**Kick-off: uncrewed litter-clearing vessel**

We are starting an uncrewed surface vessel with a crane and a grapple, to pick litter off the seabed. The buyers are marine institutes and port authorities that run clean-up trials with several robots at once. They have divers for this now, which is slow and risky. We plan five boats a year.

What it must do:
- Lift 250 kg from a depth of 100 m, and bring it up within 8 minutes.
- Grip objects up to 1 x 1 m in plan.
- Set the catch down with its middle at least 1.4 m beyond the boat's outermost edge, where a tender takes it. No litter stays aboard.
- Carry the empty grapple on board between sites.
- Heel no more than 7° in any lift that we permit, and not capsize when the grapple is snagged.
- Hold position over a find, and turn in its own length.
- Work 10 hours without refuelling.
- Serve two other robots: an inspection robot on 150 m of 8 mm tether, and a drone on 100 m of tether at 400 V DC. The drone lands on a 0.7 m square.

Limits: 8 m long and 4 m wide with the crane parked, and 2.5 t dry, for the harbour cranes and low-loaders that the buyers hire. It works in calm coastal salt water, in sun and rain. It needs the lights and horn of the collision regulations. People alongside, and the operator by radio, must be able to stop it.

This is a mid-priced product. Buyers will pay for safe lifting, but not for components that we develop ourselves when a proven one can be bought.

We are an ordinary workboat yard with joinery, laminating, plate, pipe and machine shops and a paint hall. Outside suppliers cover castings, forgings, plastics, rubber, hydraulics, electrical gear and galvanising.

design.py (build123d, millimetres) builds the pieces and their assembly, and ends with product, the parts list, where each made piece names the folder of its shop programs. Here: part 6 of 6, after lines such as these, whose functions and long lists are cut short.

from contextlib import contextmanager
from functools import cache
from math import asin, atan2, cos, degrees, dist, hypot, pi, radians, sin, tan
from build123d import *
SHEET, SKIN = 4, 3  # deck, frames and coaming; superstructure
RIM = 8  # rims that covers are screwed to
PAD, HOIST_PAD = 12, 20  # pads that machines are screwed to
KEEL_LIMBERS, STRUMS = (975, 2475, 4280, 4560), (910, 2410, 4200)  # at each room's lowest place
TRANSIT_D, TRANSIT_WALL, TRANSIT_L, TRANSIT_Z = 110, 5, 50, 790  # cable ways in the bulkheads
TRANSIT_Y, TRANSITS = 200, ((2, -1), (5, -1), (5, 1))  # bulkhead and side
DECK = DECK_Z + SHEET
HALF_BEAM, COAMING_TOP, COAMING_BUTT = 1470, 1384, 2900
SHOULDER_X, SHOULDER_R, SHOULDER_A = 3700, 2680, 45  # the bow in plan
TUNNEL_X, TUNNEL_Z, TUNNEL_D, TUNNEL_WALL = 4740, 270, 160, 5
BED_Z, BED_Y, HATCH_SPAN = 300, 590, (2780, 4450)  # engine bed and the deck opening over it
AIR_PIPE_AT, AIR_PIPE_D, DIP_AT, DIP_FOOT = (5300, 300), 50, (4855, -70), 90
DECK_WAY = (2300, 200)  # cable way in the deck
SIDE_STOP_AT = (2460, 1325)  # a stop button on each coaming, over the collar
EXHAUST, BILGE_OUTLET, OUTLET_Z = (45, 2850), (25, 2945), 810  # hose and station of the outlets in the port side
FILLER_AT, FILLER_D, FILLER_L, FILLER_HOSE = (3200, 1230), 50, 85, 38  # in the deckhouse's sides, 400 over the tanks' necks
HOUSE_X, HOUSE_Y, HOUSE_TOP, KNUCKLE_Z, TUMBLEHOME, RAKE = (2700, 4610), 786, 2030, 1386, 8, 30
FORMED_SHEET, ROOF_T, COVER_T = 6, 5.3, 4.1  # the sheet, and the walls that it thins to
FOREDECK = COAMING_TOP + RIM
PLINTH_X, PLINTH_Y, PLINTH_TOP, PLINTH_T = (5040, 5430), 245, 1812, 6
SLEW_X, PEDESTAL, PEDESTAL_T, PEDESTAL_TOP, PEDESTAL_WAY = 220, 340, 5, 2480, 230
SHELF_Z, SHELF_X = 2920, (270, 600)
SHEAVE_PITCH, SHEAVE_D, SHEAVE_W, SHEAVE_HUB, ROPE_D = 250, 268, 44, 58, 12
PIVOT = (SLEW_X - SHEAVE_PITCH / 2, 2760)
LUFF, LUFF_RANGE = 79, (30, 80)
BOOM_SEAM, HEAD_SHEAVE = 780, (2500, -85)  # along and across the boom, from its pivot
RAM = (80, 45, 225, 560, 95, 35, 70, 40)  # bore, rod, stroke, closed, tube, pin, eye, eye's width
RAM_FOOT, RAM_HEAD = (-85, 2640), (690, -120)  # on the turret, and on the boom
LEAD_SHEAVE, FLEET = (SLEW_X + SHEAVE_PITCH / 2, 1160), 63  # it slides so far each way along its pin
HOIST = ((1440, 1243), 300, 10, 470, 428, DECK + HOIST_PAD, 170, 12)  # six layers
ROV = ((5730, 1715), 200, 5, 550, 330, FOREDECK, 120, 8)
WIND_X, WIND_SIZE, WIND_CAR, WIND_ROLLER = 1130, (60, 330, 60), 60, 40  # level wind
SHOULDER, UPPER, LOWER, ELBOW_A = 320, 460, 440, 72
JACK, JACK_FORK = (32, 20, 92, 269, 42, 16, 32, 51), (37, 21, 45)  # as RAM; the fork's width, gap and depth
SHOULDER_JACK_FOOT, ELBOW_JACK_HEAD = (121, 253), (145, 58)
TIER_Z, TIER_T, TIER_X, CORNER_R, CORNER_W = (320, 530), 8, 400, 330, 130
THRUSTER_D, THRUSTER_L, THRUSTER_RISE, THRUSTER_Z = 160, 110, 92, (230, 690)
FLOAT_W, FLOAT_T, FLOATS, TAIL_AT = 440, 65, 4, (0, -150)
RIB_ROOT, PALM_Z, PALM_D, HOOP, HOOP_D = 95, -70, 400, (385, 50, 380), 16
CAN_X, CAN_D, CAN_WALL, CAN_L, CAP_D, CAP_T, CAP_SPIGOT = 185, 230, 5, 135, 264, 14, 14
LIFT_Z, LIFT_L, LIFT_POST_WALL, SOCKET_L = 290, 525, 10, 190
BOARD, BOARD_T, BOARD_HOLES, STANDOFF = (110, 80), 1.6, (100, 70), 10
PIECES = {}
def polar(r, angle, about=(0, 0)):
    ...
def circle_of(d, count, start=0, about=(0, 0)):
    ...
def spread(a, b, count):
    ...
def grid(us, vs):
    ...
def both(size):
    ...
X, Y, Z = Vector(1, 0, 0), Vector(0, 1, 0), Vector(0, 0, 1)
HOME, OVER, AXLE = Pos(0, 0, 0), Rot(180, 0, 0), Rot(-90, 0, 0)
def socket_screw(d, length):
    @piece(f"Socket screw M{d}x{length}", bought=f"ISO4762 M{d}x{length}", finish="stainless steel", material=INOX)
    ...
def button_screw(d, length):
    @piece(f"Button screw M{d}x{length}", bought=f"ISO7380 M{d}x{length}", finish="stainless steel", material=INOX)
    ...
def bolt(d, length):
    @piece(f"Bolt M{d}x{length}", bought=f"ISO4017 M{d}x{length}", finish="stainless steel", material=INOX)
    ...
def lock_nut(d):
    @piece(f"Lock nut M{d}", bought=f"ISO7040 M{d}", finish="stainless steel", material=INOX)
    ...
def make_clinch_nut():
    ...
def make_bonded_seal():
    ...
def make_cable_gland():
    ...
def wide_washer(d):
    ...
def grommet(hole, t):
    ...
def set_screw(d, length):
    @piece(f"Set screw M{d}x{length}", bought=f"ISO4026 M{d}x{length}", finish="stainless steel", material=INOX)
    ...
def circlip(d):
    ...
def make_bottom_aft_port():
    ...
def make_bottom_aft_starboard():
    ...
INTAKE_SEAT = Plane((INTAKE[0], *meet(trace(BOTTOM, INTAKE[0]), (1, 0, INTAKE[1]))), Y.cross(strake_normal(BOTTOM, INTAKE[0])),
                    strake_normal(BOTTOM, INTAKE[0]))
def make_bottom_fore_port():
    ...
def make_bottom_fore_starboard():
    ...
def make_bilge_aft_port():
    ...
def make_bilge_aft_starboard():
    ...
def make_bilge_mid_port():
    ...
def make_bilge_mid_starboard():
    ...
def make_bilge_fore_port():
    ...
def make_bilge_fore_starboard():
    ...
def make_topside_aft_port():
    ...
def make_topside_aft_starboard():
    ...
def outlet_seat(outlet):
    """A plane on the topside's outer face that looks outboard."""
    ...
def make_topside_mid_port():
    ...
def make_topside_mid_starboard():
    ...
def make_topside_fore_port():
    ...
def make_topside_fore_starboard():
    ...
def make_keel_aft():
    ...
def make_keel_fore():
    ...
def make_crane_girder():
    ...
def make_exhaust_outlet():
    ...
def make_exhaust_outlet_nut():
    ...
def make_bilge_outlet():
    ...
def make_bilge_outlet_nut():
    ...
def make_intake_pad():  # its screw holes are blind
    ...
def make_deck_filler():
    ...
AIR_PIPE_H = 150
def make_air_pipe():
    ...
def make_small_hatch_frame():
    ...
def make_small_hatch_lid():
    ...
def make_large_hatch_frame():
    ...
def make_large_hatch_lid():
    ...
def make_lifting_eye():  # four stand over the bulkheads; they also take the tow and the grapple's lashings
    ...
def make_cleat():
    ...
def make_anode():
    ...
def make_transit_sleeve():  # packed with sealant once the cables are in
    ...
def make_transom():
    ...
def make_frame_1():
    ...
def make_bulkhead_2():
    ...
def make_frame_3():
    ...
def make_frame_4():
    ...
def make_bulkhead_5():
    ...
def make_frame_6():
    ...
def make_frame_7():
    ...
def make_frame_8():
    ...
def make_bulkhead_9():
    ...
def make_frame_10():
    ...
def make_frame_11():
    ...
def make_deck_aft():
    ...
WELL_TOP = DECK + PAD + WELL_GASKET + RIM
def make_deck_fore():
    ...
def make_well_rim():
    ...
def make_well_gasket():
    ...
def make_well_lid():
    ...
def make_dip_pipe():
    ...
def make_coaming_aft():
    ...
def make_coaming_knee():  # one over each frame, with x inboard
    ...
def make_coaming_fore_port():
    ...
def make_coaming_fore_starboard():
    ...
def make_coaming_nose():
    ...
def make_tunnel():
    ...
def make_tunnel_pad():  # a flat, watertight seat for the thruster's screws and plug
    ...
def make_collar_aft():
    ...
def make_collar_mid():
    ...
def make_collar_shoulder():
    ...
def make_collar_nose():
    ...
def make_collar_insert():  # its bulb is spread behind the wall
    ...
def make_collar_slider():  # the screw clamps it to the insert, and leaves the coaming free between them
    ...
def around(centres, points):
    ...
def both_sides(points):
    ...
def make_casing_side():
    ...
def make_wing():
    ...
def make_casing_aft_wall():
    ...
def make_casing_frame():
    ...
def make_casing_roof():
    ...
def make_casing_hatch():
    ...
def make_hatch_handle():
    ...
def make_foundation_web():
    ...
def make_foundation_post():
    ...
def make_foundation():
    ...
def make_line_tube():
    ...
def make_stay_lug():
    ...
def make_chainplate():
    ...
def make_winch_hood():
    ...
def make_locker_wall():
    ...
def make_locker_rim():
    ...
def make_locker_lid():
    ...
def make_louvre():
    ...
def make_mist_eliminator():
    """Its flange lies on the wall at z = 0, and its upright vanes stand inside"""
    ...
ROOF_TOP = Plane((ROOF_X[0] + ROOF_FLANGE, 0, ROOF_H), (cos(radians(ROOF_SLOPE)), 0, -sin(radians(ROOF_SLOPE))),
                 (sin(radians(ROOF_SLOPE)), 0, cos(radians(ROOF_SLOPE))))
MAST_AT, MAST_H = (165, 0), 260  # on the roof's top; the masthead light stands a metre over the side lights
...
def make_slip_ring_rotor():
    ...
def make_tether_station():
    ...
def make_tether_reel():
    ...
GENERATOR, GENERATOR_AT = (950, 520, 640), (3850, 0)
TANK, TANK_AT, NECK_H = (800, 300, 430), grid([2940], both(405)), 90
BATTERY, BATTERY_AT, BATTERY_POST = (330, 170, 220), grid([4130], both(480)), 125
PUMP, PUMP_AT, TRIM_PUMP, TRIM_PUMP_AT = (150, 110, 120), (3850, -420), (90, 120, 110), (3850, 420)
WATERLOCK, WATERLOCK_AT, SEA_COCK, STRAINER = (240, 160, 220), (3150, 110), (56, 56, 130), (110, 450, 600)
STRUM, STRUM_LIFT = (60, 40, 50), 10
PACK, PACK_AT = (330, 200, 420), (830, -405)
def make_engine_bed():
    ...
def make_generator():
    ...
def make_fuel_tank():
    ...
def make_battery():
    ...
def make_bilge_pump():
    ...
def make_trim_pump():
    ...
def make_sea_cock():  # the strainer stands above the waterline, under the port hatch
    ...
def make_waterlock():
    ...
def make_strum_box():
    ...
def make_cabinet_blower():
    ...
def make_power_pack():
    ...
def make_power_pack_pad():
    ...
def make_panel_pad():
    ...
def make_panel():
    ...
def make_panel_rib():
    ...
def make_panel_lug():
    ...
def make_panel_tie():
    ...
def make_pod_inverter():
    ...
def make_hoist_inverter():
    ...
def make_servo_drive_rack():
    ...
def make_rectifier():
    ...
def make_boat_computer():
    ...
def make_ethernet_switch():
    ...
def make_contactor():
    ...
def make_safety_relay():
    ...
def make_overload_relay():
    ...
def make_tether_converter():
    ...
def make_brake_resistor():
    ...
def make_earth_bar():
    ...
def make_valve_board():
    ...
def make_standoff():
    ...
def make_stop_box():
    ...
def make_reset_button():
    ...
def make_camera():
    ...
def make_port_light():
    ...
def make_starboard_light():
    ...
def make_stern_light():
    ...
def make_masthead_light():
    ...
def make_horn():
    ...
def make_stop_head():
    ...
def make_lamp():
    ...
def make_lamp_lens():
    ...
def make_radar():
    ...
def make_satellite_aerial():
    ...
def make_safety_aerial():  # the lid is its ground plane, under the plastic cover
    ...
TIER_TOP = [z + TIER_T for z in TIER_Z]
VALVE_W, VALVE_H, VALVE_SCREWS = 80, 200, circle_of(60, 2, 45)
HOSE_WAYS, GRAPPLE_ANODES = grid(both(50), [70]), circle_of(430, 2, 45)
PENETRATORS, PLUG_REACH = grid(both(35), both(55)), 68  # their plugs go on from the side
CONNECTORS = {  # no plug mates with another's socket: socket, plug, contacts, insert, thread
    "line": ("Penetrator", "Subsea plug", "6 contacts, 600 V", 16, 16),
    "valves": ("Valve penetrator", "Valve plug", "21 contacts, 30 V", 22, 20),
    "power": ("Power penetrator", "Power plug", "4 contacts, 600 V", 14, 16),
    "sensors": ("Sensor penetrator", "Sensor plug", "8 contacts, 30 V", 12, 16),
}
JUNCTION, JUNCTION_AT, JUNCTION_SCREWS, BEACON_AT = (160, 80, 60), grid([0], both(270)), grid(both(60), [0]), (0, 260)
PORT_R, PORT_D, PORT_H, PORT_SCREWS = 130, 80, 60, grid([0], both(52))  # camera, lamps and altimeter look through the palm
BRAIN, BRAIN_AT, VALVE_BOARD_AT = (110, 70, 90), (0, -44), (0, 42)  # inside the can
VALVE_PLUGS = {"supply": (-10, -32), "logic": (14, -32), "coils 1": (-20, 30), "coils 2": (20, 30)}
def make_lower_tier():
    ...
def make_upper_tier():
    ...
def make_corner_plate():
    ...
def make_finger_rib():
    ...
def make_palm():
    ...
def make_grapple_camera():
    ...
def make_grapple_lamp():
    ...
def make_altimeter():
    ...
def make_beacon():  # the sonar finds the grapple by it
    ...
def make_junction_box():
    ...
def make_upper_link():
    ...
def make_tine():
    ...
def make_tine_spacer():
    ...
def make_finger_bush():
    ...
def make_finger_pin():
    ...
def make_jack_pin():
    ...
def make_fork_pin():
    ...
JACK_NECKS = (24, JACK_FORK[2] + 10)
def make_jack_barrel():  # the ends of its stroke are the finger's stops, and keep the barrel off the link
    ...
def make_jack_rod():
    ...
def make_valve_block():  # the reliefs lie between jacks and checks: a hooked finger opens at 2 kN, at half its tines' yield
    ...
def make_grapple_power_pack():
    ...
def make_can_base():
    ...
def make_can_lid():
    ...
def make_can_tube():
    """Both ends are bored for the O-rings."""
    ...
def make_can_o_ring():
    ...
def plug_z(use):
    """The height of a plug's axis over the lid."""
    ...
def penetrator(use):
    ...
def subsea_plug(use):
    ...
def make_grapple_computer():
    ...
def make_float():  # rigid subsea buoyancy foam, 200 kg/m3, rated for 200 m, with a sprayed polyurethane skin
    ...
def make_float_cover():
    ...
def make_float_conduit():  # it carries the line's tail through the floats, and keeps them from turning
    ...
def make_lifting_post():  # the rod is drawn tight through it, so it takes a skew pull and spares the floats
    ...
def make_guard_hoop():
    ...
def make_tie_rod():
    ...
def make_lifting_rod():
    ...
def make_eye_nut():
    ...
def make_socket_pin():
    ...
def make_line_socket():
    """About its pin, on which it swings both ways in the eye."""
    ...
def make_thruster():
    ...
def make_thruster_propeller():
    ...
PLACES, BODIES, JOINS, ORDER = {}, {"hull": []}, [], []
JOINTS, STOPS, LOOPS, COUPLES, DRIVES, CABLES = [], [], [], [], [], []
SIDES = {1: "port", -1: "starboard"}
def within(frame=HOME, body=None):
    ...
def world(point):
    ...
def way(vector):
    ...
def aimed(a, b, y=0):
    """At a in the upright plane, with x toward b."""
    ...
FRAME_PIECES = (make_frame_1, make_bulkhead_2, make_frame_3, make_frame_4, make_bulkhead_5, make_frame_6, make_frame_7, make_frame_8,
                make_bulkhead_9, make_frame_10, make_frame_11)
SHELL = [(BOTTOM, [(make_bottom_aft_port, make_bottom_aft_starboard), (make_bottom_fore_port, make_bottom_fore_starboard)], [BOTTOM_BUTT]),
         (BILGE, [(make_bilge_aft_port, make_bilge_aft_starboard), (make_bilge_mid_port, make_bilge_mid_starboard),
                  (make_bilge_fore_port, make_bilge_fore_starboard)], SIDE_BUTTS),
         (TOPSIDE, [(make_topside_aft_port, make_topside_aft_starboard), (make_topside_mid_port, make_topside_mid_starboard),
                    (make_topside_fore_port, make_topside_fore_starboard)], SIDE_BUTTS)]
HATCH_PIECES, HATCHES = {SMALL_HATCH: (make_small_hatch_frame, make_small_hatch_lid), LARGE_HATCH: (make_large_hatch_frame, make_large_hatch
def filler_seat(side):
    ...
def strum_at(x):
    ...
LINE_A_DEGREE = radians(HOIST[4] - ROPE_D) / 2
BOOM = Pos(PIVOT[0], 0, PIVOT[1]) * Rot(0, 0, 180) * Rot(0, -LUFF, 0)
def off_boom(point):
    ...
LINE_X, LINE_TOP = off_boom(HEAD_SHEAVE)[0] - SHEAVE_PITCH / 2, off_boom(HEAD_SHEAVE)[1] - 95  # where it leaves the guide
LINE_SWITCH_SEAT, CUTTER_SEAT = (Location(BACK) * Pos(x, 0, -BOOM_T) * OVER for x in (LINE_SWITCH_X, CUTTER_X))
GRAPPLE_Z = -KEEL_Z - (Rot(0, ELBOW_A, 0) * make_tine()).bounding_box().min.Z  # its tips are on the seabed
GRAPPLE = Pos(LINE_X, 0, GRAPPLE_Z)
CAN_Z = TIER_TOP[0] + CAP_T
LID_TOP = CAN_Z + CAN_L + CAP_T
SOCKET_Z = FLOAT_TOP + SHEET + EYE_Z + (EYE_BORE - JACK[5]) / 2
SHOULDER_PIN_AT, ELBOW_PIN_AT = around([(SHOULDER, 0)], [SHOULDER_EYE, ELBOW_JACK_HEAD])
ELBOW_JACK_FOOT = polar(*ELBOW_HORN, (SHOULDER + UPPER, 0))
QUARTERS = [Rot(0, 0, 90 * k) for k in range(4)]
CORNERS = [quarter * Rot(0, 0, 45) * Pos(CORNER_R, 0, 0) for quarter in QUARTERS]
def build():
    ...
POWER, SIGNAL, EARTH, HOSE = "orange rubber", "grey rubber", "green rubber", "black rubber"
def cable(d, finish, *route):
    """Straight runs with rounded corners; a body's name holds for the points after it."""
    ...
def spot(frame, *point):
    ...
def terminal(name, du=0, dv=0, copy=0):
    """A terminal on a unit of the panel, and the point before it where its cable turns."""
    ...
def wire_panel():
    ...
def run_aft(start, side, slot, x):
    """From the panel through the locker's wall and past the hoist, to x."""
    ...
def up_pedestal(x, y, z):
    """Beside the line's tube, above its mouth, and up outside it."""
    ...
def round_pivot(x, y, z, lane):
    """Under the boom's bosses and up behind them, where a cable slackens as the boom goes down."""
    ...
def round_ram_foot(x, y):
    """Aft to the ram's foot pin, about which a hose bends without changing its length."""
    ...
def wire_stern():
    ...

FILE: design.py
def wire_crane():
    run = run_aft(terminal("Boat computer", 30, -50), -1, (0, 0), 860)
    cable(8, SIGNAL, *run, (860, run[-1][1], 1730), *up_pedestal(275, -86, 1730), (275, -86, 2640), (AERIAL_X, 0, 2780),
          (AERIAL_X, 0, SHELF_Z + PEDESTAL_T))
    run, foot = run_aft(terminal("Boat computer", 60, -50), -1, (-25, 0), 800), BOOM * Location(BACK)
    cable(6, SIGNAL, *run, (800, run[-1][1], 1700), *up_pedestal(248, -98, 1700), *round_pivot(248, -98, 2690, -60), spot(BOOM, 250, 60, 100),
          spot(BOOM, 820, 55, 90),
          spot(foot, WHIP_AT, 55, -30), spot(foot, WHIP_AT, 0, -30), spot(foot, WHIP_AT, 0, 0))
    run, switch = run_aft(terminal("Hoist inverter", 0, 50), -1, (0, 42), 920), BOOM * LINE_SWITCH_SEAT
    cable(6, SIGNAL, *run, (920, run[-1][1], 1755), *up_pedestal(270, 88, 1755), *round_pivot(270, 88, 2690, 60), spot(BOOM, 250, -60, 100),
          spot(BOOM, 820, -55, 90), spot(switch, 0, 60, 20), spot(switch, 0, LINE_SWITCH[1] / 2, 20))
    run, cutter = run_aft(terminal("Overload relay", 20, -35), -1, (-42, 0), 980), BOOM * CUTTER_SEAT
    cable(6, POWER, *run, (980, run[-1][1], 1675), *up_pedestal(220, -92, 1675), *round_pivot(220, -92, 2675, -80), spot(BOOM, 250, 80, 80),
          spot(cutter, 0, -80, 80), spot(cutter, 0, -CARTRIDGE[0] / 2, 80))
    barrel = aimed(RAM_FOOT, off_boom(RAM_HEAD))
    for k, port in enumerate(cylinder_ports(RAM, *RAM_NECKS)):
        x, (riser, y, z) = PACK_AT[0] - 60 - 40 * k, ((190, 88, 1650), (215, 104, 1675))[k]
        cable(10, HOSE, (x, PACK_AT[1], DECK + PAD + 290), (x, PACK_AT[1], 1480 + 40 * k), (x, y, 1480 + 40 * k), (x - 120, y, z),
              *up_pedestal(riser, y, z)[1:], *round_ram_foot(riser, y),
              spot(barrel, port, y, 0), spot(barrel, port, RAM[4] / 2 + 4, 0))
    run = run_aft(terminal("Boat computer", -30, -50), -1, (25, 25), 750)
    cable(6, SIGNAL, *run, (750, run[-1][1], 1650), *up_pedestal(190, -88, 1650), *round_ram_foot(190, -88),
          spot(barrel, 100, -88, 0), spot(barrel, 100, -RAM[4] / 2, 0))
    for name, spec in (("hoist drum", HOIST), ("ROV drum", ROV)):
        with within(Pos(spec[0][0], 0, spec[0][1]) * AXLE, name):
            out = -spec[1] / 2 - COIL_WAY
            cable(6, POWER, (0, 0, sum(RING_SPAN) / 2), (0, 0, STUB_WAY), (0, out, STUB_WAY), (0, out, -drum_half(spec)))

    def wrap(body, frame, centre, angles):
        return [[body, world(spot(frame, u, 0, v)), way(spot(frame, du, 0, dv) - frame.position)] for a in angles
                for (u, v), (du, dv) in [(polar(SHEAVE_PITCH / 2, a, centre), polar(1, a + 90 * (1 if angles[-1] > angles[0] else -1)))]]

    down, leaves = [0, 0, -1], ["luff", world((LINE_X, 0, LINE_TOP)), [0, 0, -1]]
    CABLES.append({"d": ROPE_D, "finish": HOSE, "through": [
        *(["level wind", world((x, 0, LEAD_SHEAVE[1] - SHEAVE_PITCH / 2)), [-1, 0, 0]] for x in (HOIST[0][0], WIND_X)),
                *wrap("hull", HOME, LEAD_SHEAVE, (-90, -135, -180)),
        ["slew", world((SLEW_X, 0, PIVOT[1])), [0, 0, 1]], *wrap("luff", BOOM, (0, 0), (90, 88)),
                *wrap("luff", BOOM, HEAD_SHEAVE, (88, 45, 0, -40, -LUFF)), leaves]})
    CABLES.append({"d": ROPE_D, "finish": HOSE, "through": [leaves, ["line socket", world(spot(GRAPPLE, 0, 0, SOCKET_Z + SOCKET_L)), down]]})


def run_below(start, side, slot):
    """From the panel down through the deck, and forward into the engine room."""
    x, y, z = DECK_WAY[0] + slot[1], side * (TRANSIT_Y + slot[0]), TRANSIT_Z + slot[1]
    return [*start, (x, y, 1020), (x, y, z), (2620, y, z)]


FORE_SLOTS = circle_of(72, 10, -90) + grid([0], (20, -20))  # the last two are for the side stop buttons


def run_fore(start, slot, x):
    """Through the panel and the deckhouse and into the trunk, to x."""
    (y, z), way = around([HOUSE_WAY, TRUNK_WAY], [FORE_SLOTS[slot]])
    return [*start, (start[1].X, y, z), (2780, y, z), (2950, *way), (x, *way)]

def wire_engine_room():
    bed, aft, flank = BED_Z + PAD, GENERATOR_AT[0] - GENERATOR[0] / 2, GENERATOR[1] / 2
    cable(18, POWER, *run_below(terminal("Contactor", 0, -35), 1, (-15, 0)), (aft, TRANSIT_Y - 15, TRANSIT_Z))
    cable(6, EARTH, *run_below(terminal("Earth bar", -85, 0), 1, (-10, -28)), (aft, TRANSIT_Y - 10, TRANSIT_Z - 28))
    cable(6, SIGNAL, *run_below(terminal("Boat computer", -60, -50), -1, (-15, 15)), (aft, 15 - TRANSIT_Y, TRANSIT_Z + 15))
    start = terminal("Rectifier", -120, 0)
    cable(6, POWER, *start, (start[1].X, *HOUSE_WAY), (2745, *HOUSE_WAY), (2745, FAN_AT[0], HOUSE_WAY[1] + 200),
          (2745, FAN_AT[0], FAN_AT[1] - FAN_SIZE[1] / 2))
    start, way, mast = terminal("Boat computer", -80, 25), (HOUSE_WAY[0] + 15, HOUSE_WAY[1]), Pos(0, 0, HOUSE_TOP + RIM) * Location(ROOF_TOP)
    cable(6, POWER, *start, (start[1].X, *way), (2760, *way), (2760, way[0], 1950), spot(mast, *MAST_AT, -100), spot(mast, *MAST_AT, ROOF_T))
    (x, y), posts = BATTERY_AT[1], bed + BATTERY[2] + 15
    link = [(x + BATTERY_POST, y, posts), (x + BATTERY_POST, y, posts + 60), (4440, y, posts + 60)]
    cable(12, POWER, *link, *[(u, -v, z) for u, v, z in link[::-1]])
    for side, (tank, middle), (pump, size) in zip((-1, 1), TANK_AT, ((PUMP_AT, PUMP), (TRIM_PUMP_AT, TRIM_PUMP))):
        post = x - BATTERY_POST, side * y
        cable(10, POWER, *run_below(terminal("Rectifier", -60 - 20 * side, -80), side, (25, 25)), (2760, side * 225, 860),
              (aft, side * 320, 860), (*post, 860), (*post, posts))
        cable(12, POWER, (post[0], post[1] - side * 9, posts - 7), (post[0], side * flank, posts - 7))
        for d, finish, at, z in ((10, HOSE, 310, 800), (10, HOSE, 335, 830), (5, SIGNAL, 375, 815)):  # feed, return; cock and sender
            cable(d, finish, (tank + at, middle, bed + TANK[2]), (tank + at, middle, z), (tank + at, side * 120, z), (aft, side * 120, z))
        tail = spot(filler_seat(side), 0, 0, -FILLER_L)  # the hose falls all the way from the filler's tail to the tank's neck
        cable(FILLER_HOSE + 8, HOSE, tail, (tail.X, middle, tail.Z - abs(tail.Y - middle) * tan(LEAN)), (tail.X, middle, bed + TANK[2] + NECK_H))
        end = pump[0], pump[1] + side * 30
        cable(8, POWER, *run_below(terminal("Rectifier", -120, -40 * side), side, (25, -10)), (2760, side * 225, 780), (aft, side * 300, 780),
              (end[0], side * 300, 780), (*end, 600), (*end, bed + size[2]))
    cable(6, POWER, *run_below(terminal("Rectifier", -90, 0), 1, (0, 30)), (3300, TRANSIT_Y, 830), (3300, 365, 830),
          spot(COCK, 0, 0, 760), spot(COCK, 0, 0, STRAINER[2]))


COCK = Location(INTAKE_SEAT.offset(HOIST_PAD))


def overboard(outlet, y, top):
    """From a loop well above the water, down the engine hatch and out to a skin fitting's tail."""
    seat = outlet_seat(outlet)
    turn = seat.offset(-130).origin
    return [(turn.X, y, top), (turn.X, y, turn.Z), turn, seat.offset(-70).origin]


def pipe_engine_room():
    bed, aft, flank = BED_Z + PAD, GENERATOR_AT[0] - GENERATOR[0] / 2, GENERATOR[1] / 2
    (px, py), low = PUMP_AT, bed + 60
    for k, x in enumerate(STRUMS):  # a suction and a level switch in each room
        foot = strum_at(x) + Vector(0, -STRUM[1] / 2, STRUM[2])
        for d, finish, shift in ((16, HOSE, 0), (5, SIGNAL, 14)):
            if x > px:
                run = [(px + shift, py + PUMP[1] / 2, low + shift), (px + shift, -300, low + shift), (4400, -300, low + shift),
                       (4400 + shift, foot.Y, low + shift), (4400 + shift, foot.Y, 190 - shift)]
            else:
                y, z = -TRANSIT_Y + 24 - 24 * k, TRANSIT_Z - 22 - 10 * k + shift
                run = [(px - PUMP[0] / 2, py + 20 - 30 * k, low + shift), (3680 - 30 * k, py + 20 - 30 * k, low + shift),
                       (3680 - 30 * k, -340, z), (aft - 20, -280, z), (3250, y, z), (x + shift, y, z)]
            cable(d, finish, *run, (x + shift, foot.Y, foot.Z + 115 - shift), foot + X * shift)
    cable(BILGE_OUTLET[0], HOSE, (px + 40, py, bed + PUMP[2]), (px + 40, py, 1300), *overboard(BILGE_OUTLET, 450, 1300))
    (x, y), top = WATERLOCK_AT, bed + WATERLOCK[2]
    cable(EXHAUST[0], "#55585e rubber", (aft, y, 730), (x + 60, y, 730), (x + 60, y, top))
    cable(EXHAUST[0], "#55585e rubber", (x - 60, y, top), (x - 60, y, 1400), *overboard(EXHAUST, 400, 1400))
    (px, py), r, high = TRIM_PUMP_AT, STRAINER[0] / 2, STRAINER[1] + 70
    cooling, ballast = spot(COCK, 0, -r, high), spot(COCK, r, 0, high)
    cable(26, HOSE, cooling, (cooling.X, flank, cooling.Z))
    cable(19, HOSE, ballast, (px - 160, ballast.Y, ballast.Z), (px - 160, py, low), (px - TRIM_PUMP[0] / 2, py, low))
    cable(19, HOSE, (px, py - 25, bed + TRIM_PUMP[2]), (px, py - 25, TRUNK_WAY[1]), (4400, *TRUNK_WAY), (4700, *TRUNK_WAY),
          (*DIP_AT, TRUNK_WAY[1]), (*DIP_AT, WELL_TOP + 40))


def wire_bow():
    cable(10, POWER, *run_fore(terminal("Servo drive rack", -70, 20), 0, TUNNEL_X), (TUNNEL_X, 0, TUNNEL_Z + TUNNEL_D / 2 + PAD + 45))
    (x, z), motor, ring = ROV[0], 260, sum(RING_SPAN) / 2
    camera = x + BOW_CAMERA_AT[0] - 35, FAR_FACE + 15, z + BOW_CAMERA_AT[1]
    horn = [(HORN_AT[0], y, HORN_AT[1]) for y in (150, PLINTH_Y)]
    holes = FOREDECK_WAYS + both_sides([SIDE_LIGHT_AT])
    for slot, (d, start, hole, shift, rise, end) in enumerate((
        (10, ("Servo drive rack", -30, 20), 1, (-7, 0), z, [(x, motor + 100, z), (x, motor, z)]),
        (6, ("Ethernet switch", -15, 0), 1, (8, 0), camera[2], [(camera[0] - 100, *camera[1:]), camera]),
        (6, ("Boat computer", -20, 20), 3, (0, 0), FOREDECK, []),
        (6, ("Boat computer", 0, 20), 0, (12, 0), HORN_AT[1], horn),
        (10, ("Tether converter", -60, -40), 0, (-6, 6), PLINTH_TOP, []),
        (10, ("Servo drive rack", 70, 20), 0, (-6, -6), PLINTH_TOP, []),
        (6, ("Boat computer", 20, 20), 4, (0, 0), FOREDECK, []),
        (10, ("Tether converter", -20, -40), 2, (0, 0), z, [(x - 130, ring, z), (x - 50, ring, z)]),
    ), 1):
        run, (way,) = run_fore(terminal(*start), slot, 5080), around([holes[hole]], [shift])
        cable(d, POWER if d > 6 else SIGNAL, *run, (*way, run[-1][2]), (*way, rise), *end)
    run, (x, y) = run_fore(terminal("Boat computer", 40, 20), 9, 5080), AIR_PIPE_AT
    cable(5, SIGNAL, *run, (x, -y, run[-1][2] + 30), (x, -y, DECK + AIR_PIPE_H))


def wire_side_stops():
    """Through the trunk, under the foredeck to the side, and aft along the coaming, over its knees."""
    (x, z), high, edge = SIDE_STOP_AT, COAMING_TOP - 20, SHEET + 8
    bow = [polar(SHOULDER_R - edge, a, (SHOULDER_X, HALF_BEAM - SHOULDER_R)) for a in spread(60, 90, 5)]
    for slot, side in enumerate(SIDES, 10):
        run, y = run_fore(terminal("Safety relay", -17 * side, 17), slot, bow[0][0]), HALF_BEAM - edge
        cable(6, SIGNAL, *run, (bow[0][0], side * 600, run[-1][2]), *[(u, side * v, high) for u, v in bow], (x + 100, side * y, high),
              (x, side * (y - 50), high), (x, side * (y - 50), z), (x, side * HALF_BEAM, z))


ELBOW_LANES = (50, 64, 57)  # an elbow jack's leads run from pin to pin beside the finger, so that its joints only bend them


def wire_grapple():
    valves, roof, boxes = PALM_Z + VALVE_H, LID_TOP - 20, TIER_TOP[0] + JUNCTION[2]
    line, valve_plug, power, sensors = sockets = around([(CAN_X, 0)], PENETRATORS)
    plug = {at: LID_TOP + plug_z(use) for at, use in zip(sockets, CONNECTORS)}
    tail = lambda at, more: [(at[0], at[1] * (1 + reach / abs(at[1])), plug[at]) for reach in (PLUG_REACH, PLUG_REACH + more)]
    with within(GRAPPLE, "grapple"):
        brain, board = CAN_Z + CAP_SPIGOT + BRAIN[2], CAN_Z + CAP_SPIGOT + STANDOFF + BOARD_T
        face = BRAIN_AT[1] + BRAIN[1] / 2
        for (x, y), core in grid((line, power), both(2)):
            cable(3, POWER, (x + core, y, roof), (x + core, y, brain))
        for x, y in (sensors, valve_plug):  # Ethernet and 24 V; CAN and 24 V
            cable(3, SIGNAL, (x, y - 3, roof), (x, y - 3, brain - 20), (x, face, brain - 20))
        for name, (u, v) in zip(VALVE_PLUGS, around([(CAN_X, VALVE_BOARD_AT[1])], VALVE_PLUGS.values())):
            start = [(*valve_plug, roof), (*valve_plug, brain - 10)] if name.startswith("coils") else [(u, face, brain - 40)]
            cable(3, SIGNAL, *start, (u, v, brain - 40), (u, v, board))
        lead = tail(line, 90)
        cable(10, HOSE, "line socket", (0, -20, SOCKET_Z + 90), "grapple", (*TAIL_AT, SOCKET_Z + 90), (*TAIL_AT, 430), (*lead[1][:2], 430),
              *lead[::-1])
        (_, y), (u, v) = JUNCTION_AT[0], HOSE_WAYS[1]
        cable(8, POWER, *tail(power, 40), (20, y, plug[power]), (20, y, boxes))
        cable(8, POWER, (-30, y + JUNCTION[1] / 2, boxes - 30), (-30, -y - JUNCTION[1] / 2, boxes - 30))
        cable(8, POWER, (-20, y, boxes), (-20, y, 420), (-CAN_X, -190, 420), (-CAN_X, 8 - CAP_D / 2, 420))
        cable(12, SIGNAL, *tail(valve_plug, 50), (u - 7, 173, 450), (u - 7, v, 440), (u - 7, v, 220), (15, -10, 180), (15, -10, valves))
        cable(8, SIGNAL, *tail(sensors, 70), (u + 8, 193, 480), (u + 8, v, 470), (u + 8, v, 220), (100, 110, 150), (100, 110, PALM_Z + PORT_H))
        for quarter in QUARTERS[:3]:  # from the camera to the lamps, and on to the altimeter
            half = [(112, 92, PALM_Z + PORT_H), (112, 92, 15), (160, 60, 15)]
            cable(5, SIGNAL, *(spot(quarter, *p) for p in half + [(u, -v, z) for u, v, z in half[::-1]]))
        for k in (-1, 1):
            z, (u, v) = 400 + 15 * k, HOSE_WAYS[0]
            cable(8, HOSE, (-CAN_X, CAP_D / 2 - 8, z), (-CAN_X, 180, z), (u + 7 * k, 180, z), (u + 7 * k, v, z), (u + 7 * k, v, 220),
                  (8 * k - 10, 15, 180), (8 * k - 10, 15, valves))
        for corner in CORNERS:
            (x, y, _), out = corner.position / abs(corner.position.X), TIER_T + THRUSTER_RISE
            for v, end in ((12, [(out, 0, 440), (out, 0, THRUSTER_Z[0] + THRUSTER_L / 2 + 10)]),
                           (-12, [(out, -130, 560), (out, -130, THRUSTER_Z[1]), (out, -THRUSTER_L / 2 - 10, THRUSTER_Z[1])])):
                outlet = 60 * x, y * JUNCTION_AT[1][1] + v
                cable(6, HOSE, (*outlet, boxes), (*outlet, 470), *(spot(corner, *p) for p in [(-50, v, 470), (45, v, 470), *end]))
        ports, nub = cylinder_ports(JACK, *JACK_NECKS), JACK[4] / 2 + 4
        jacks = aimed(SHOULDER_JACK_FOOT, SHOULDER_PIN_AT), aimed(ELBOW_JACK_FOOT, ELBOW_PIN_AT)
        for number, quarter in enumerate(QUARTERS, 1):
            with within(quarter):
                start = lambda z: [(*polar(VALVE_W / 2, 45), z), (*polar(115, 45), z)]
                leads = [(6, HOSE, port, nub) for port in ports] + [(4, SIGNAL, sum(ports) / 2, JACK[4] / 2)]  # two ports, and the stroke sensor
                for k, (d, finish, port, end) in enumerate(leads):
                    cable(d, finish, *start(110 - 20 * k), f"shoulder jack {number} barrel", spot(jacks[0], port, 70, 0),
                          spot(jacks[0], port, end, 0))
                    y = ELBOW_LANES[k]
                    cable(d, finish, *start(50 - 20 * k), (SHOULDER - 90, y, 40), f"shoulder {number}",
                          (SHOULDER, y, 0), f"elbow {number}", (SHOULDER + UPPER, y, 0), spot(jacks[1], 0, y, 0),
                          f"elbow jack {number} barrel", spot(jacks[1], port, y, 0), spot(jacks[1], port, end, 0))


def wire():
    wire_panel()
    wire_stern()
    wire_crane()
    wire_engine_room()
    pipe_engine_room()
    wire_bow()
    wire_side_stops()
    wire_grapple()


def copies(make):
    return [at * make() for at in PLACES[make]]


def fingers(shoulder, elbow):
    return {f"{joint} {number}": angle for number in range(1, 5) for joint, angle in (("shoulder", shoulder), ("elbow", elbow))}


def paid_out(line):
    sheave, wind = round(degrees(2 * line / SHEAVE_PITCH)), line / LINE_A_DEGREE / 360 * ROPE_D
    return {"hoist drum": round(line / LINE_A_DEGREE), "level wind": round(wind), "lead sheave.slide": round(wind * FLEET / WIND_TRAVEL),
            "lead sheave.turn": sheave, "heel sheave": -sheave, "head sheave": -sheave}


def spun(angle):
    return {name: angle for name in ("propeller port", "propeller starboard", "bow thruster",
                                     *(f"thruster {number}" for number in range(1, 9)))}


if __name__ == "__main__":
    build()
    wire()
    assembly = Compound(children=[
        *copies(make_keel_aft),  # Keel aft
        *copies(make_keel_fore),  # Keel fore
        *copies(make_transom),  # Transom
        *copies(make_frame_1),  # Frame 1
        *copies(make_bulkhead_2),  # Bulkhead 2
        *copies(make_frame_3),  # Frame 3
        *copies(make_frame_4),  # Frame 4
        *copies(make_bulkhead_5),  # Bulkhead 5
        *copies(make_frame_6),  # Frame 6
        *copies(make_frame_7),  # Frame 7
        *copies(make_frame_8),  # Frame 8
        *copies(make_bulkhead_9),  # Bulkhead 9
        *copies(make_frame_10),  # Frame 10
        *copies(make_frame_11),  # Frame 11
        *copies(make_engine_bed),  # Engine bed
        *copies(make_transit_sleeve),  # Transit sleeve
        *copies(make_crane_girder),  # Crane girder
        *copies(make_bottom_aft_port),  # Bottom aft port
        *copies(make_bottom_fore_port),  # Bottom fore port
        *copies(make_bilge_aft_port),  # Bilge aft port
        *copies(make_bilge_mid_port),  # Bilge mid port
        *copies(make_bilge_fore_port),  # Bilge fore port
        *copies(make_topside_aft_port),  # Topside aft port
        *copies(make_topside_mid_port),  # Topside mid port
        *copies(make_topside_fore_port),  # Topside fore port
        *copies(make_bottom_aft_starboard),  # Bottom aft starboard
        *copies(make_bottom_fore_starboard),  # Bottom fore starboard
        *copies(make_bilge_aft_starboard),  # Bilge aft starboard
        *copies(make_bilge_mid_starboard),  # Bilge mid starboard
        *copies(make_bilge_fore_starboard),  # Bilge fore starboard
        *copies(make_topside_aft_starboard),  # Topside aft starboard
        *copies(make_topside_mid_starboard),  # Topside mid starboard
        *copies(make_topside_fore_starboard),  # Topside fore starboard
        *copies(make_tunnel),  # Tunnel
        *copies(make_tunnel_pad),  # Tunnel pad
        *copies(make_intake_pad),  # Intake pad
        *copies(make_sonar_pad),  # Sonar pad
        *copies(make_deck_aft),  # Deck aft
        *copies(make_deck_fore),  # Deck fore
        *copies(make_stock_tube),  # Stock tube
        *copies(make_stock_housing),  # Stock housing
        *copies(make_guard_post),  # Guard post
        *copies(make_guard_fin),  # Guard fin
        *copies(make_post_strut),  # Post strut
        *copies(make_fin_strut),  # Fin strut
        *copies(make_guard_keelson),  # Guard keelson
        *copies(make_small_hatch_frame),  # Small hatch frame
        *copies(make_lifting_eye),  # Lifting eye
        *copies(make_cleat),  # Cleat
        *copies(make_deck_filler),  # Deck filler
        *copies(make_air_pipe),  # Air pipe
        *copies(make_well_rim),  # Well rim
        *copies(make_hoist_pad),  # Hoist pad
        *copies(make_power_pack_pad),  # Power pack pad
        *copies(make_panel_pad),  # Panel pad
        *copies(make_casing_aft_wall),  # Casing aft wall
        *copies(make_casing_frame),  # Casing frame
        *copies(make_steering_pad),  # Steering pad
        *copies(make_lead_cheek),  # Lead cheek
        *copies(make_lead_keeper),  # Lead keeper
        *copies(make_foundation_web),  # Foundation web
        *copies(make_foundation_post),  # Foundation post
        *copies(make_casing_side),  # Casing side
        *copies(make_wing),  # Wing
        *copies(make_large_hatch_frame),  # Large hatch frame
        *copies(make_foundation),  # Foundation
        *copies(make_line_tube),  # Line tube
        *copies(make_casing_roof),  # Casing roof
        *copies(make_stay_lug),  # Stay lug
        *copies(make_house_aft_wall),  # House aft wall
        *copies(make_clinch_nut),  # Clinch nut
        *copies(make_locker_wall),  # Locker wall
        *copies(make_locker_rim),  # Locker rim
        *copies(make_panel_lug),  # Panel lug
        *copies(make_chainplate),  # Chainplate
        *copies(make_house_front_wall),  # House front wall
        *copies(make_house_side),  # House side
        *copies(make_windscreen),  # Windscreen
        *copies(make_house_rim),  # House rim
        *copies(make_trunk_wall),  # Trunk wall
        *copies(make_trunk_rim),  # Trunk rim
        *copies(make_coaming_aft),  # Coaming aft
        *copies(make_coaming_fore_port),  # Coaming fore port
        *copies(make_coaming_knee),  # Coaming knee
        *copies(make_coaming_fore_starboard),  # Coaming fore starboard
        *copies(make_coaming_nose),  # Coaming nose
        *copies(make_foredeck),  # Foredeck
        *copies(make_plinth),  # Plinth
        *copies(make_collar_aft),  # Collar aft
        *copies(make_collar_insert),  # Collar insert
        *copies(make_collar_slider),  # Collar slider
        *copies(make_collar_mid),  # Collar mid
        *copies(make_collar_shoulder),  # Collar shoulder
        *copies(make_collar_nose),  # Collar nose
        *copies(make_bow_thruster),  # Bow thruster
        *copies(make_bow_propeller),  # Bow propeller
        *copies(make_bonded_seal),  # Bonded seal
        *copies(make_thruster_plug),  # Thruster plug
        *copies(make_anode),  # Anode
        *copies(make_well_gasket),  # Well gasket
        *copies(make_well_lid),  # Well lid
        *copies(make_cable_gland),  # Cable gland
        *copies(make_dip_pipe),  # Dip pipe
        *copies(make_strum_box),  # Strum box
        *copies(make_exhaust_outlet),  # Exhaust outlet
        *copies(make_exhaust_outlet_nut),  # Exhaust outlet nut
        *copies(make_bilge_outlet),  # Bilge outlet
        *copies(make_bilge_outlet_nut),  # Bilge outlet nut
        *copies(make_sheave),  # Sheave
        *copies(make_flanged_bush),  # Flanged bush
        *copies(make_load_pin),  # Load pin
        *copies(make_stock_bush),  # Stock bush
        *copies(make_stock_seal),  # Stock seal
        *copies(make_stock_flange),  # Stock flange
        *copies(make_stock),  # Stock
        *copies(make_stock_key),  # Stock key
        *copies(make_pod),  # Pod
        *copies(make_pod_propeller),  # Pod propeller
        *copies(make_steering_wheel),  # Steering wheel
        *copies(make_steering_bracket),  # Steering bracket
        *copies(make_steering_motor),  # Steering motor
        *copies(make_steering_motor_shaft),  # Steering motor shaft
        *copies(make_steering_pinion),  # Steering pinion
        *copies(make_guard_shoe),  # Guard shoe
        *copies(make_sonar),  # Sonar
        *copies(make_fuel_tank),  # Fuel tank
        *copies(make_sea_cock),  # Sea cock
        *copies(make_waterlock),  # Waterlock
        *copies(make_bilge_pump),  # Bilge pump
        *copies(make_trim_pump),  # Trim pump
        *copies(make_battery),  # Battery
        *copies(make_generator),  # Generator
        *copies(make_cabinet_blower),  # Cabinet blower
        *copies(make_power_pack),  # Power pack
        *copies(make_stop_box),  # Stop box
        *copies(make_stop_head),  # Stop head
        *copies(make_reset_button),  # Reset button
        *copies(make_camera),  # Camera
        *copies(make_port_light),  # Port light
        *copies(make_starboard_light),  # Starboard light
        *copies(make_stern_light),  # Stern light
        *copies(make_masthead_light),  # Masthead light
        *copies(make_horn),  # Horn
        *copies(make_panel),  # Panel
        *copies(make_panel_rib),  # Panel rib
        *copies(make_panel_tie),  # Panel tie
        *copies(make_pod_inverter),  # Pod inverter
        *copies(make_hoist_inverter),  # Hoist inverter
        *copies(make_servo_drive_rack),  # Servo drive rack
        *copies(make_rectifier),  # Rectifier
        *copies(make_boat_computer),  # Boat computer
        *copies(make_ethernet_switch),  # Ethernet switch
        *copies(make_safety_relay),  # Safety relay
        *copies(make_contactor),  # Contactor
        *copies(make_overload_relay),  # Overload relay
        *copies(make_tether_converter),  # Tether converter
        *copies(make_brake_resistor),  # Brake resistor
        *copies(make_earth_bar),  # Earth bar
        *copies(make_level_wind_rail),  # Level wind rail
        *copies(make_level_wind_carriage),  # Level wind carriage
        *copies(make_hoist_base),  # Hoist base
        *copies(make_hoist_bearing_cheek),  # Hoist bearing cheek
        *copies(make_hoist_gear_cheek),  # Hoist gear cheek
        *copies(make_hoist_barrel),  # Hoist barrel
        *copies(make_hoist_drive_flange),  # Hoist drive flange
        *copies(make_hoist_open_flange),  # Hoist open flange
        *copies(make_drum_hub),  # Drum hub
        *copies(make_drum_bearing_outer_ring),  # Drum bearing outer ring
        *copies(make_drum_bearing_inner_ring),  # Drum bearing inner ring
        *copies(make_umbilical_coil),  # Umbilical coil
        *copies(make_hoist_reducer),  # Hoist reducer
        *copies(make_hoist_reducer_output),  # Hoist reducer output
        *copies(make_hoist_reducer_sun),  # Hoist reducer sun
        *copies(make_hoist_motor),  # Hoist motor
        *copies(make_hoist_brake),  # Hoist brake
        *copies(make_hoist_rotor),  # Hoist rotor
        *copies(make_shaft_flange),  # Shaft flange
        *copies(make_stub_shaft),  # Stub shaft
        *copies(make_bearing_housing),  # Bearing housing
        *copies(make_bearing_insert),  # Bearing insert
        *copies(make_slip_ring_stator),  # Slip ring stator
        *copies(make_slip_ring_rotor),  # Slip ring rotor
        *copies(make_tether_station),  # Tether station
        *copies(make_tether_reel),  # Tether reel
        *copies(make_rov_base),  # ROV base
        *copies(make_rov_bearing_cheek),  # ROV bearing cheek
        *copies(make_rov_gear_cheek),  # ROV gear cheek
        *copies(make_rov_fairlead),  # ROV fairlead
        *copies(make_rov_barrel),  # ROV barrel
        *copies(make_rov_drive_flange),  # ROV drive flange
        *copies(make_rov_open_flange),  # ROV open flange
        *copies(make_tether_coil),  # Tether coil
        *copies(make_rov_winch_motor),  # ROV winch motor
        *copies(make_rov_winch_output),  # ROV winch output
        *copies(make_landing_pad),  # Landing pad
        *copies(make_pad_leg_aft),  # Pad leg aft
        *copies(make_pad_foot),  # Pad foot
        *copies(make_pad_leg_fore),  # Pad leg fore
        *copies(make_pedestal_flange),  # Pedestal flange
        *copies(make_pedestal_half),  # Pedestal half
        *copies(make_pedestal_head),  # Pedestal head
        *copies(make_pedestal_lug),  # Pedestal lug
        *copies(make_side_pane_bed),  # Side pane bed
        *copies(make_side_pane),  # Side pane
        *copies(make_mullion_strip),  # Mullion strip
        *copies(make_mist_eliminator),  # Mist eliminator
        *copies(make_louvre),  # Louvre
        *copies(make_lamp),  # Lamp
        *copies(make_lamp_lens),  # Lamp lens
        *copies(make_trunk_door),  # Trunk door
        *copies(make_casing_hatch),  # Casing hatch
        *copies(make_hatch_handle),  # Hatch handle
        *copies(make_front_pane_bed),  # Front pane bed
        *copies(make_front_pane),  # Front pane
        *copies(make_small_hatch_lid),  # Small hatch lid
        *copies(make_large_hatch_lid),  # Large hatch lid
        *copies(make_winch_hood),  # Winch hood
        *copies(make_trunk_lid),  # Trunk lid
        *copies(make_locker_lid),  # Locker lid
        *copies(make_radar),  # Radar
        *copies(make_satellite_aerial),  # Satellite aerial
        *copies(make_safety_aerial),  # Safety aerial
        *copies(make_sensor_cover),  # Sensor cover
        *copies(make_roof),  # Roof
        *copies(make_roof_rail),  # Roof rail
        *copies(make_short_stay),  # Short stay
        *copies(make_stay_eye),  # Stay eye
        *copies(make_stay_cap),  # Stay cap
        *copies(make_long_stay),  # Long stay
        *copies(make_stay_brace),  # Stay brace
        *copies(make_slewing_inner_ring),  # Slewing inner ring
        *copies(make_slewing_outer_ring),  # Slewing outer ring
        *copies(make_slewing_motor),  # Slewing motor
        *copies(make_slewing_motor_shaft),  # Slewing motor shaft
        *copies(make_slewing_pinion),  # Slewing pinion
        *copies(make_turret_base),  # Turret base
        *copies(make_ram_foot_lug),  # Ram foot lug
        *copies(make_turret_cheek),  # Turret cheek
        *copies(make_turret_front),  # Turret front
        *copies(make_turret_shelf),  # Turret shelf
        *copies(make_radio_aerial),  # Radio aerial
        *copies(make_boom_back),  # Boom back
        *copies(make_sheave_keeper),  # Sheave keeper
        *copies(make_boom_heel_frame),  # Boom heel frame
        *copies(make_boom_diaphragm),  # Boom diaphragm
        *copies(make_boom_thrust_plate),  # Boom thrust plate
        *copies(make_ram_head_lug),  # Ram head lug
        *copies(make_boom_belly),  # Boom belly
        *copies(make_boom_side),  # Boom side
        *copies(make_boom_heel_side),  # Boom heel side
        *copies(make_boom_head_doubler),  # Boom head doubler
        *copies(make_boom_boss),  # Boom boss
        *copies(make_boom_cap),  # Boom cap
        *copies(make_line_switch),  # Line switch
        *copies(make_line_cutter),  # Line cutter
        *copies(make_head_pin),  # Head pin
        *copies(make_pin_cap),  # Pin cap
        *copies(make_line_guide),  # Line guide
        *copies(make_rubbing_rail),  # Rubbing rail

        *copies(make_whip_aerial),  # Whip aerial
        *copies(make_pivot_pin),  # Pivot pin
        *copies(make_ram_barrel),  # Ram barrel
        *copies(make_ram_rod),  # Ram rod
        *copies(make_ram_pin),  # Ram pin
        *copies(make_lower_tier),  # Lower tier
        *copies(make_finger_rib),  # Finger rib
        *copies(make_palm),  # Palm
        *copies(make_corner_plate),  # Corner plate
        *copies(make_upper_tier),  # Upper tier
        *copies(make_lifting_post),  # Lifting post
        *copies(make_float_conduit),  # Float conduit
        *copies(make_beacon),  # Beacon
        *copies(make_valve_block),  # Valve block
        *copies(make_grapple_camera),  # Grapple camera
        *copies(make_grapple_lamp),  # Grapple lamp
        *copies(make_altimeter),  # Altimeter
        *copies(make_junction_box),  # Junction box
        *copies(make_grapple_power_pack),  # Grapple power pack
        *copies(make_can_base),  # Can base
        *copies(make_can_o_ring),  # Can O-ring
        *copies(make_grapple_computer),  # Grapple computer
        *copies(make_standoff),  # Standoff
        *copies(make_valve_board),  # Valve board
        *copies(make_can_tube),  # Can tube
        *copies(make_can_lid),  # Can lid
        *copies(penetrator("line")),  # Penetrator
        *copies(penetrator("valves")),  # Valve penetrator
        *copies(penetrator("power")),  # Power penetrator
        *copies(penetrator("sensors")),  # Sensor penetrator
        *copies(make_tie_rod),  # Tie rod
        *copies(subsea_plug("line")),  # Subsea plug
        *copies(subsea_plug("valves")),  # Valve plug
        *copies(subsea_plug("power")),  # Power plug
        *copies(subsea_plug("sensors")),  # Sensor plug
        *copies(make_guard_hoop),  # Guard hoop
        *copies(make_thruster),  # Thruster
        *copies(make_thruster_propeller),  # Thruster propeller
        *copies(make_float),  # Float
        *copies(make_float_cover),  # Float cover
        *copies(make_lifting_rod),  # Lifting rod
        *copies(make_eye_nut),  # Eye nut
        *copies(make_line_socket),  # Line socket
        *copies(make_socket_pin),  # Socket pin
        *copies(make_upper_link),  # Upper link
        *copies(make_finger_bush),  # Finger bush
        *copies(make_tine),  # Tine
        *copies(make_tine_spacer),  # Tine spacer
        *copies(make_finger_pin),  # Finger pin
        *copies(make_jack_barrel),  # Jack barrel
        *copies(make_jack_rod),  # Jack rod
        *copies(make_jack_pin),  # Jack pin
        *copies(make_fork_pin),  # Fork pin
        *copies(bolt(8, 80)),  # Bolt M8x80
        *copies(bolt(12, 25)),  # Bolt M12x25
        *copies(bolt(16, 45)),  # Bolt M16x45
        *copies(bolt(16, 60)),  # Bolt M16x60
        *copies(button_screw(6, 12)),  # Button screw M6x12
        *copies(button_screw(6, 16)),  # Button screw M6x16
        *copies(circlip(16)),  # Circlip 16
        *copies(circlip(20)),  # Circlip 20
        *copies(circlip(35)),  # Circlip 35
        *copies(circlip(40)),  # Circlip 40
        *copies(grommet(16, 3)),  # Grommet 16x3
        *copies(grommet(40, 8)),  # Grommet 40x8
        *copies(grommet(110, 3)),  # Grommet 110x3
        *copies(grommet(110, 6)),  # Grommet 110x6
        *copies(lock_nut(6)),  # Lock nut M6
        *copies(lock_nut(8)),  # Lock nut M8
        *copies(lock_nut(16)),  # Lock nut M16
        *copies(set_screw(6, 8)),  # Set screw M6x8
        *copies(set_screw(6, 12)),  # Set screw M6x12
        *copies(set_screw(8, 10)),  # Set screw M8x10
        *copies(set_screw(10, 12)),  # Set screw M10x12
        *copies(set_screw(10, 16)),  # Set screw M10x16
        *copies(socket_screw(3, 6)),  # Socket screw M3x6
        *copies(socket_screw(4, 12)),  # Socket screw M4x12
        *copies(socket_screw(5, 12)),  # Socket screw M5x12
        *copies(socket_screw(5, 16)),  # Socket screw M5x16
        *copies(socket_screw(5, 20)),  # Socket screw M5x20
        *copies(socket_screw(6, 10)),  # Socket screw M6x10
        *copies(socket_screw(6, 12)),  # Socket screw M6x12
        *copies(socket_screw(6, 16)),  # Socket screw M6x16
        *copies(socket_screw(6, 20)),  # Socket screw M6x20
        *copies(socket_screw(8, 14)),  # Socket screw M8x14
        *copies(socket_screw(8, 16)),  # Socket screw M8x16
        *copies(socket_screw(8, 20)),  # Socket screw M8x20
        *copies(socket_screw(8, 30)),  # Socket screw M8x30
        *copies(socket_screw(8, 80)),  # Socket screw M8x80
        *copies(socket_screw(10, 25)),  # Socket screw M10x25
        *copies(socket_screw(10, 35)),  # Socket screw M10x35
        *copies(socket_screw(10, 40)),  # Socket screw M10x40
        *copies(socket_screw(12, 16)),  # Socket screw M12x16
        *copies(socket_screw(12, 30)),  # Socket screw M12x30
        *copies(socket_screw(12, 40)),  # Socket screw M12x40
        *copies(socket_screw(12, 45)),  # Socket screw M12x45
        *copies(socket_screw(12, 50)),  # Socket screw M12x50
        *copies(wide_washer(6)),  # Wide washer M6
        *copies(wide_washer(8)),  # Wide washer M8
        *copies(wide_washer(16)),  # Wide washer M16
    ])

    product = {
        "name": "Litter-clearing surface vessel with crane and grapple",
        "yearly": 5,

        "pieces": PIECES, "bodies": BODIES, "joins": JOINS, "joints": JOINTS, "stops": STOPS, "loops": LOOPS, "couples": COUPLES,
        "drives": DRIVES, "order": ORDER,
        # Load chart, with the bow tank pressed full, which its air pipe's switch proves. The grapple goes into the water only within
        # 10 degrees of astern. In the air it carries 250 kg within 15 degrees of astern at any luff, within 20 with the boom over 50 and
        # within 30 over 65, at 2 degrees of trim and 5.5 of heel at most; the catch is let go astern, into the tender, never on deck.
        # The empty grapple swings all round with the boom over 65. It travels closed (shoulders 70, elbows -45) and turned 45 degrees,
        # 792 wide in the side deck's 906, on its tips over the aft lifting eye (slew 128, luff 68), and lashed to it.
        # Fouling: with the grapple under water, the overload relay takes the hoist's torque off and frees its brake for as long as the
        # load pin reads over 4.5 kN, on any layer and without the ship's supply; at 11 degrees of side lead that leaves 0.12 m of righting
        # lever. It fires the line cutter at 15 degrees of heel, at the line's last turns, or on a radio command. Should it fail, the brake
        # itself slips at 7.7 kN at most, which the crane is laid out for. The computer holds the chart by load pin, encoders and inertial
        # sensor, and stops the hoist under the keel while the boom stands over 65 degrees; the line switch stops it below the boom's head,
        # and homes the drum's encoder. The ranges are those of each axis alone, and the software is left out
        "tools": [{"on": "Palm-1", "at": world((LINE_X, 0, GRAPPLE_Z + PALM_Z - TIER_T)), "payload_kg": 250}],
        "balances": True,  # it floats
        # Rails: 400 V 3-phase, 17 A, from the generator's breaker through both contactors to rectifier, hoist inverter and tether
        #   converter; the computer slows the pods while hoist and grapple draw. The earth bar bonds generator, units and hull.
        #   48 V, 240 A, from the rectifier: a pod inverter for each pod (83 A; 150 A peak in the phases at low speed; 2 x 35 mm2 in,
        #   3 x 25 mm2 out); the servo rack (2 x 16 mm2) for both steering motors (2 A each), slewing motor (10 A), power pack and its
        #   valve (21 A), bow thruster (21 A), ROV winch (7 A), drone winch (2 A) and level wind (2 A): 233 A in all.
        #   Brake and encoder of each run in its motor's cable. The hoist motor (5 A), its brake and encoder, the line switch and the
        #   braking resistor hang on the hoist inverter; the brake's second release input, load pin and line cutter on the overload relay.
        #   400 V DC, 15 A, from the tether converter: the slip rings of drone and ROV, and hoist slip ring, line and grapple (10 A);
        #   the data pairs and the drums' encoders run in the same cables. In the grapple, the computer feeds power pack and thrusters
        #   through the junction boxes, and at 24 V camera, lamps, altimeter, the valve board, which switches sixteen coils, and the
        #   valve block's node, which sends it the pressures and the jacks' strokes by CAN.
        #   24 V, 40 A, from the rectifier and two fused batteries: computer, level switches, lamps, masthead, side and stern lights, horn,
        #   blower, sea cock, bilge and trim pumps, safety relay, overload relay (which keeps its own battery charged), and the switch,
        #   which feeds sonar, radar, satellite receivers and cameras by PoE (78 W of 150). The batteries also start the generator, whose
        #   controller works the fuel cocks and reads the senders.
        # Stop: both contacts of each button, the computer's watchdog and the radio stop lie in the safety relay's two channels. Each
        #   channel holds one contactor; when they drop, the drives lose their supply, the brakes set and the check valves hold boom and
        #   fingers. They close again only on a reset, by key or safety radio, and only if both mirror contacts show them open.
        #   The safety radio has an aerial of its own on the locker's lid. The overload relay stays live through a stop.
        "cables": CABLES,
        "show": [
            {"move": {**spun(720), "steering port": 45, "steering starboard": 45, "slew": -10, "luff": -35, **paid_out(-1400),
                      "ROV drum": 180, "drone reel": 360}, "seconds": 1.3},
            {"move": {**spun(1440), "steering port": 0, "steering starboard": 0, "slew": 0, **paid_out(-1150), **fingers(10, -20)},
             "seconds": 0.8},
            {"move": fingers(60, 20), "seconds": 0.7},
            {"move": paid_out(-8650), "seconds": 1.5},
            {"move": {"slew": 15}, "seconds": 0.4},
            {"move": fingers(20, -20), "seconds": 0.6},
            {"move": {"luff": -11, **fingers(60, 20)}, "seconds": 0.7},
            {"move": {"slew": 128}, "seconds": 1.2},
        ],
        # The mass is an estimate, without fuel, ballast water and carried robots.
        "spec": {"grams": 1905000, "loads": [{"on": "Head pin-1", "newtons": 7700, "way": [0, 0, -1]}]},
    }
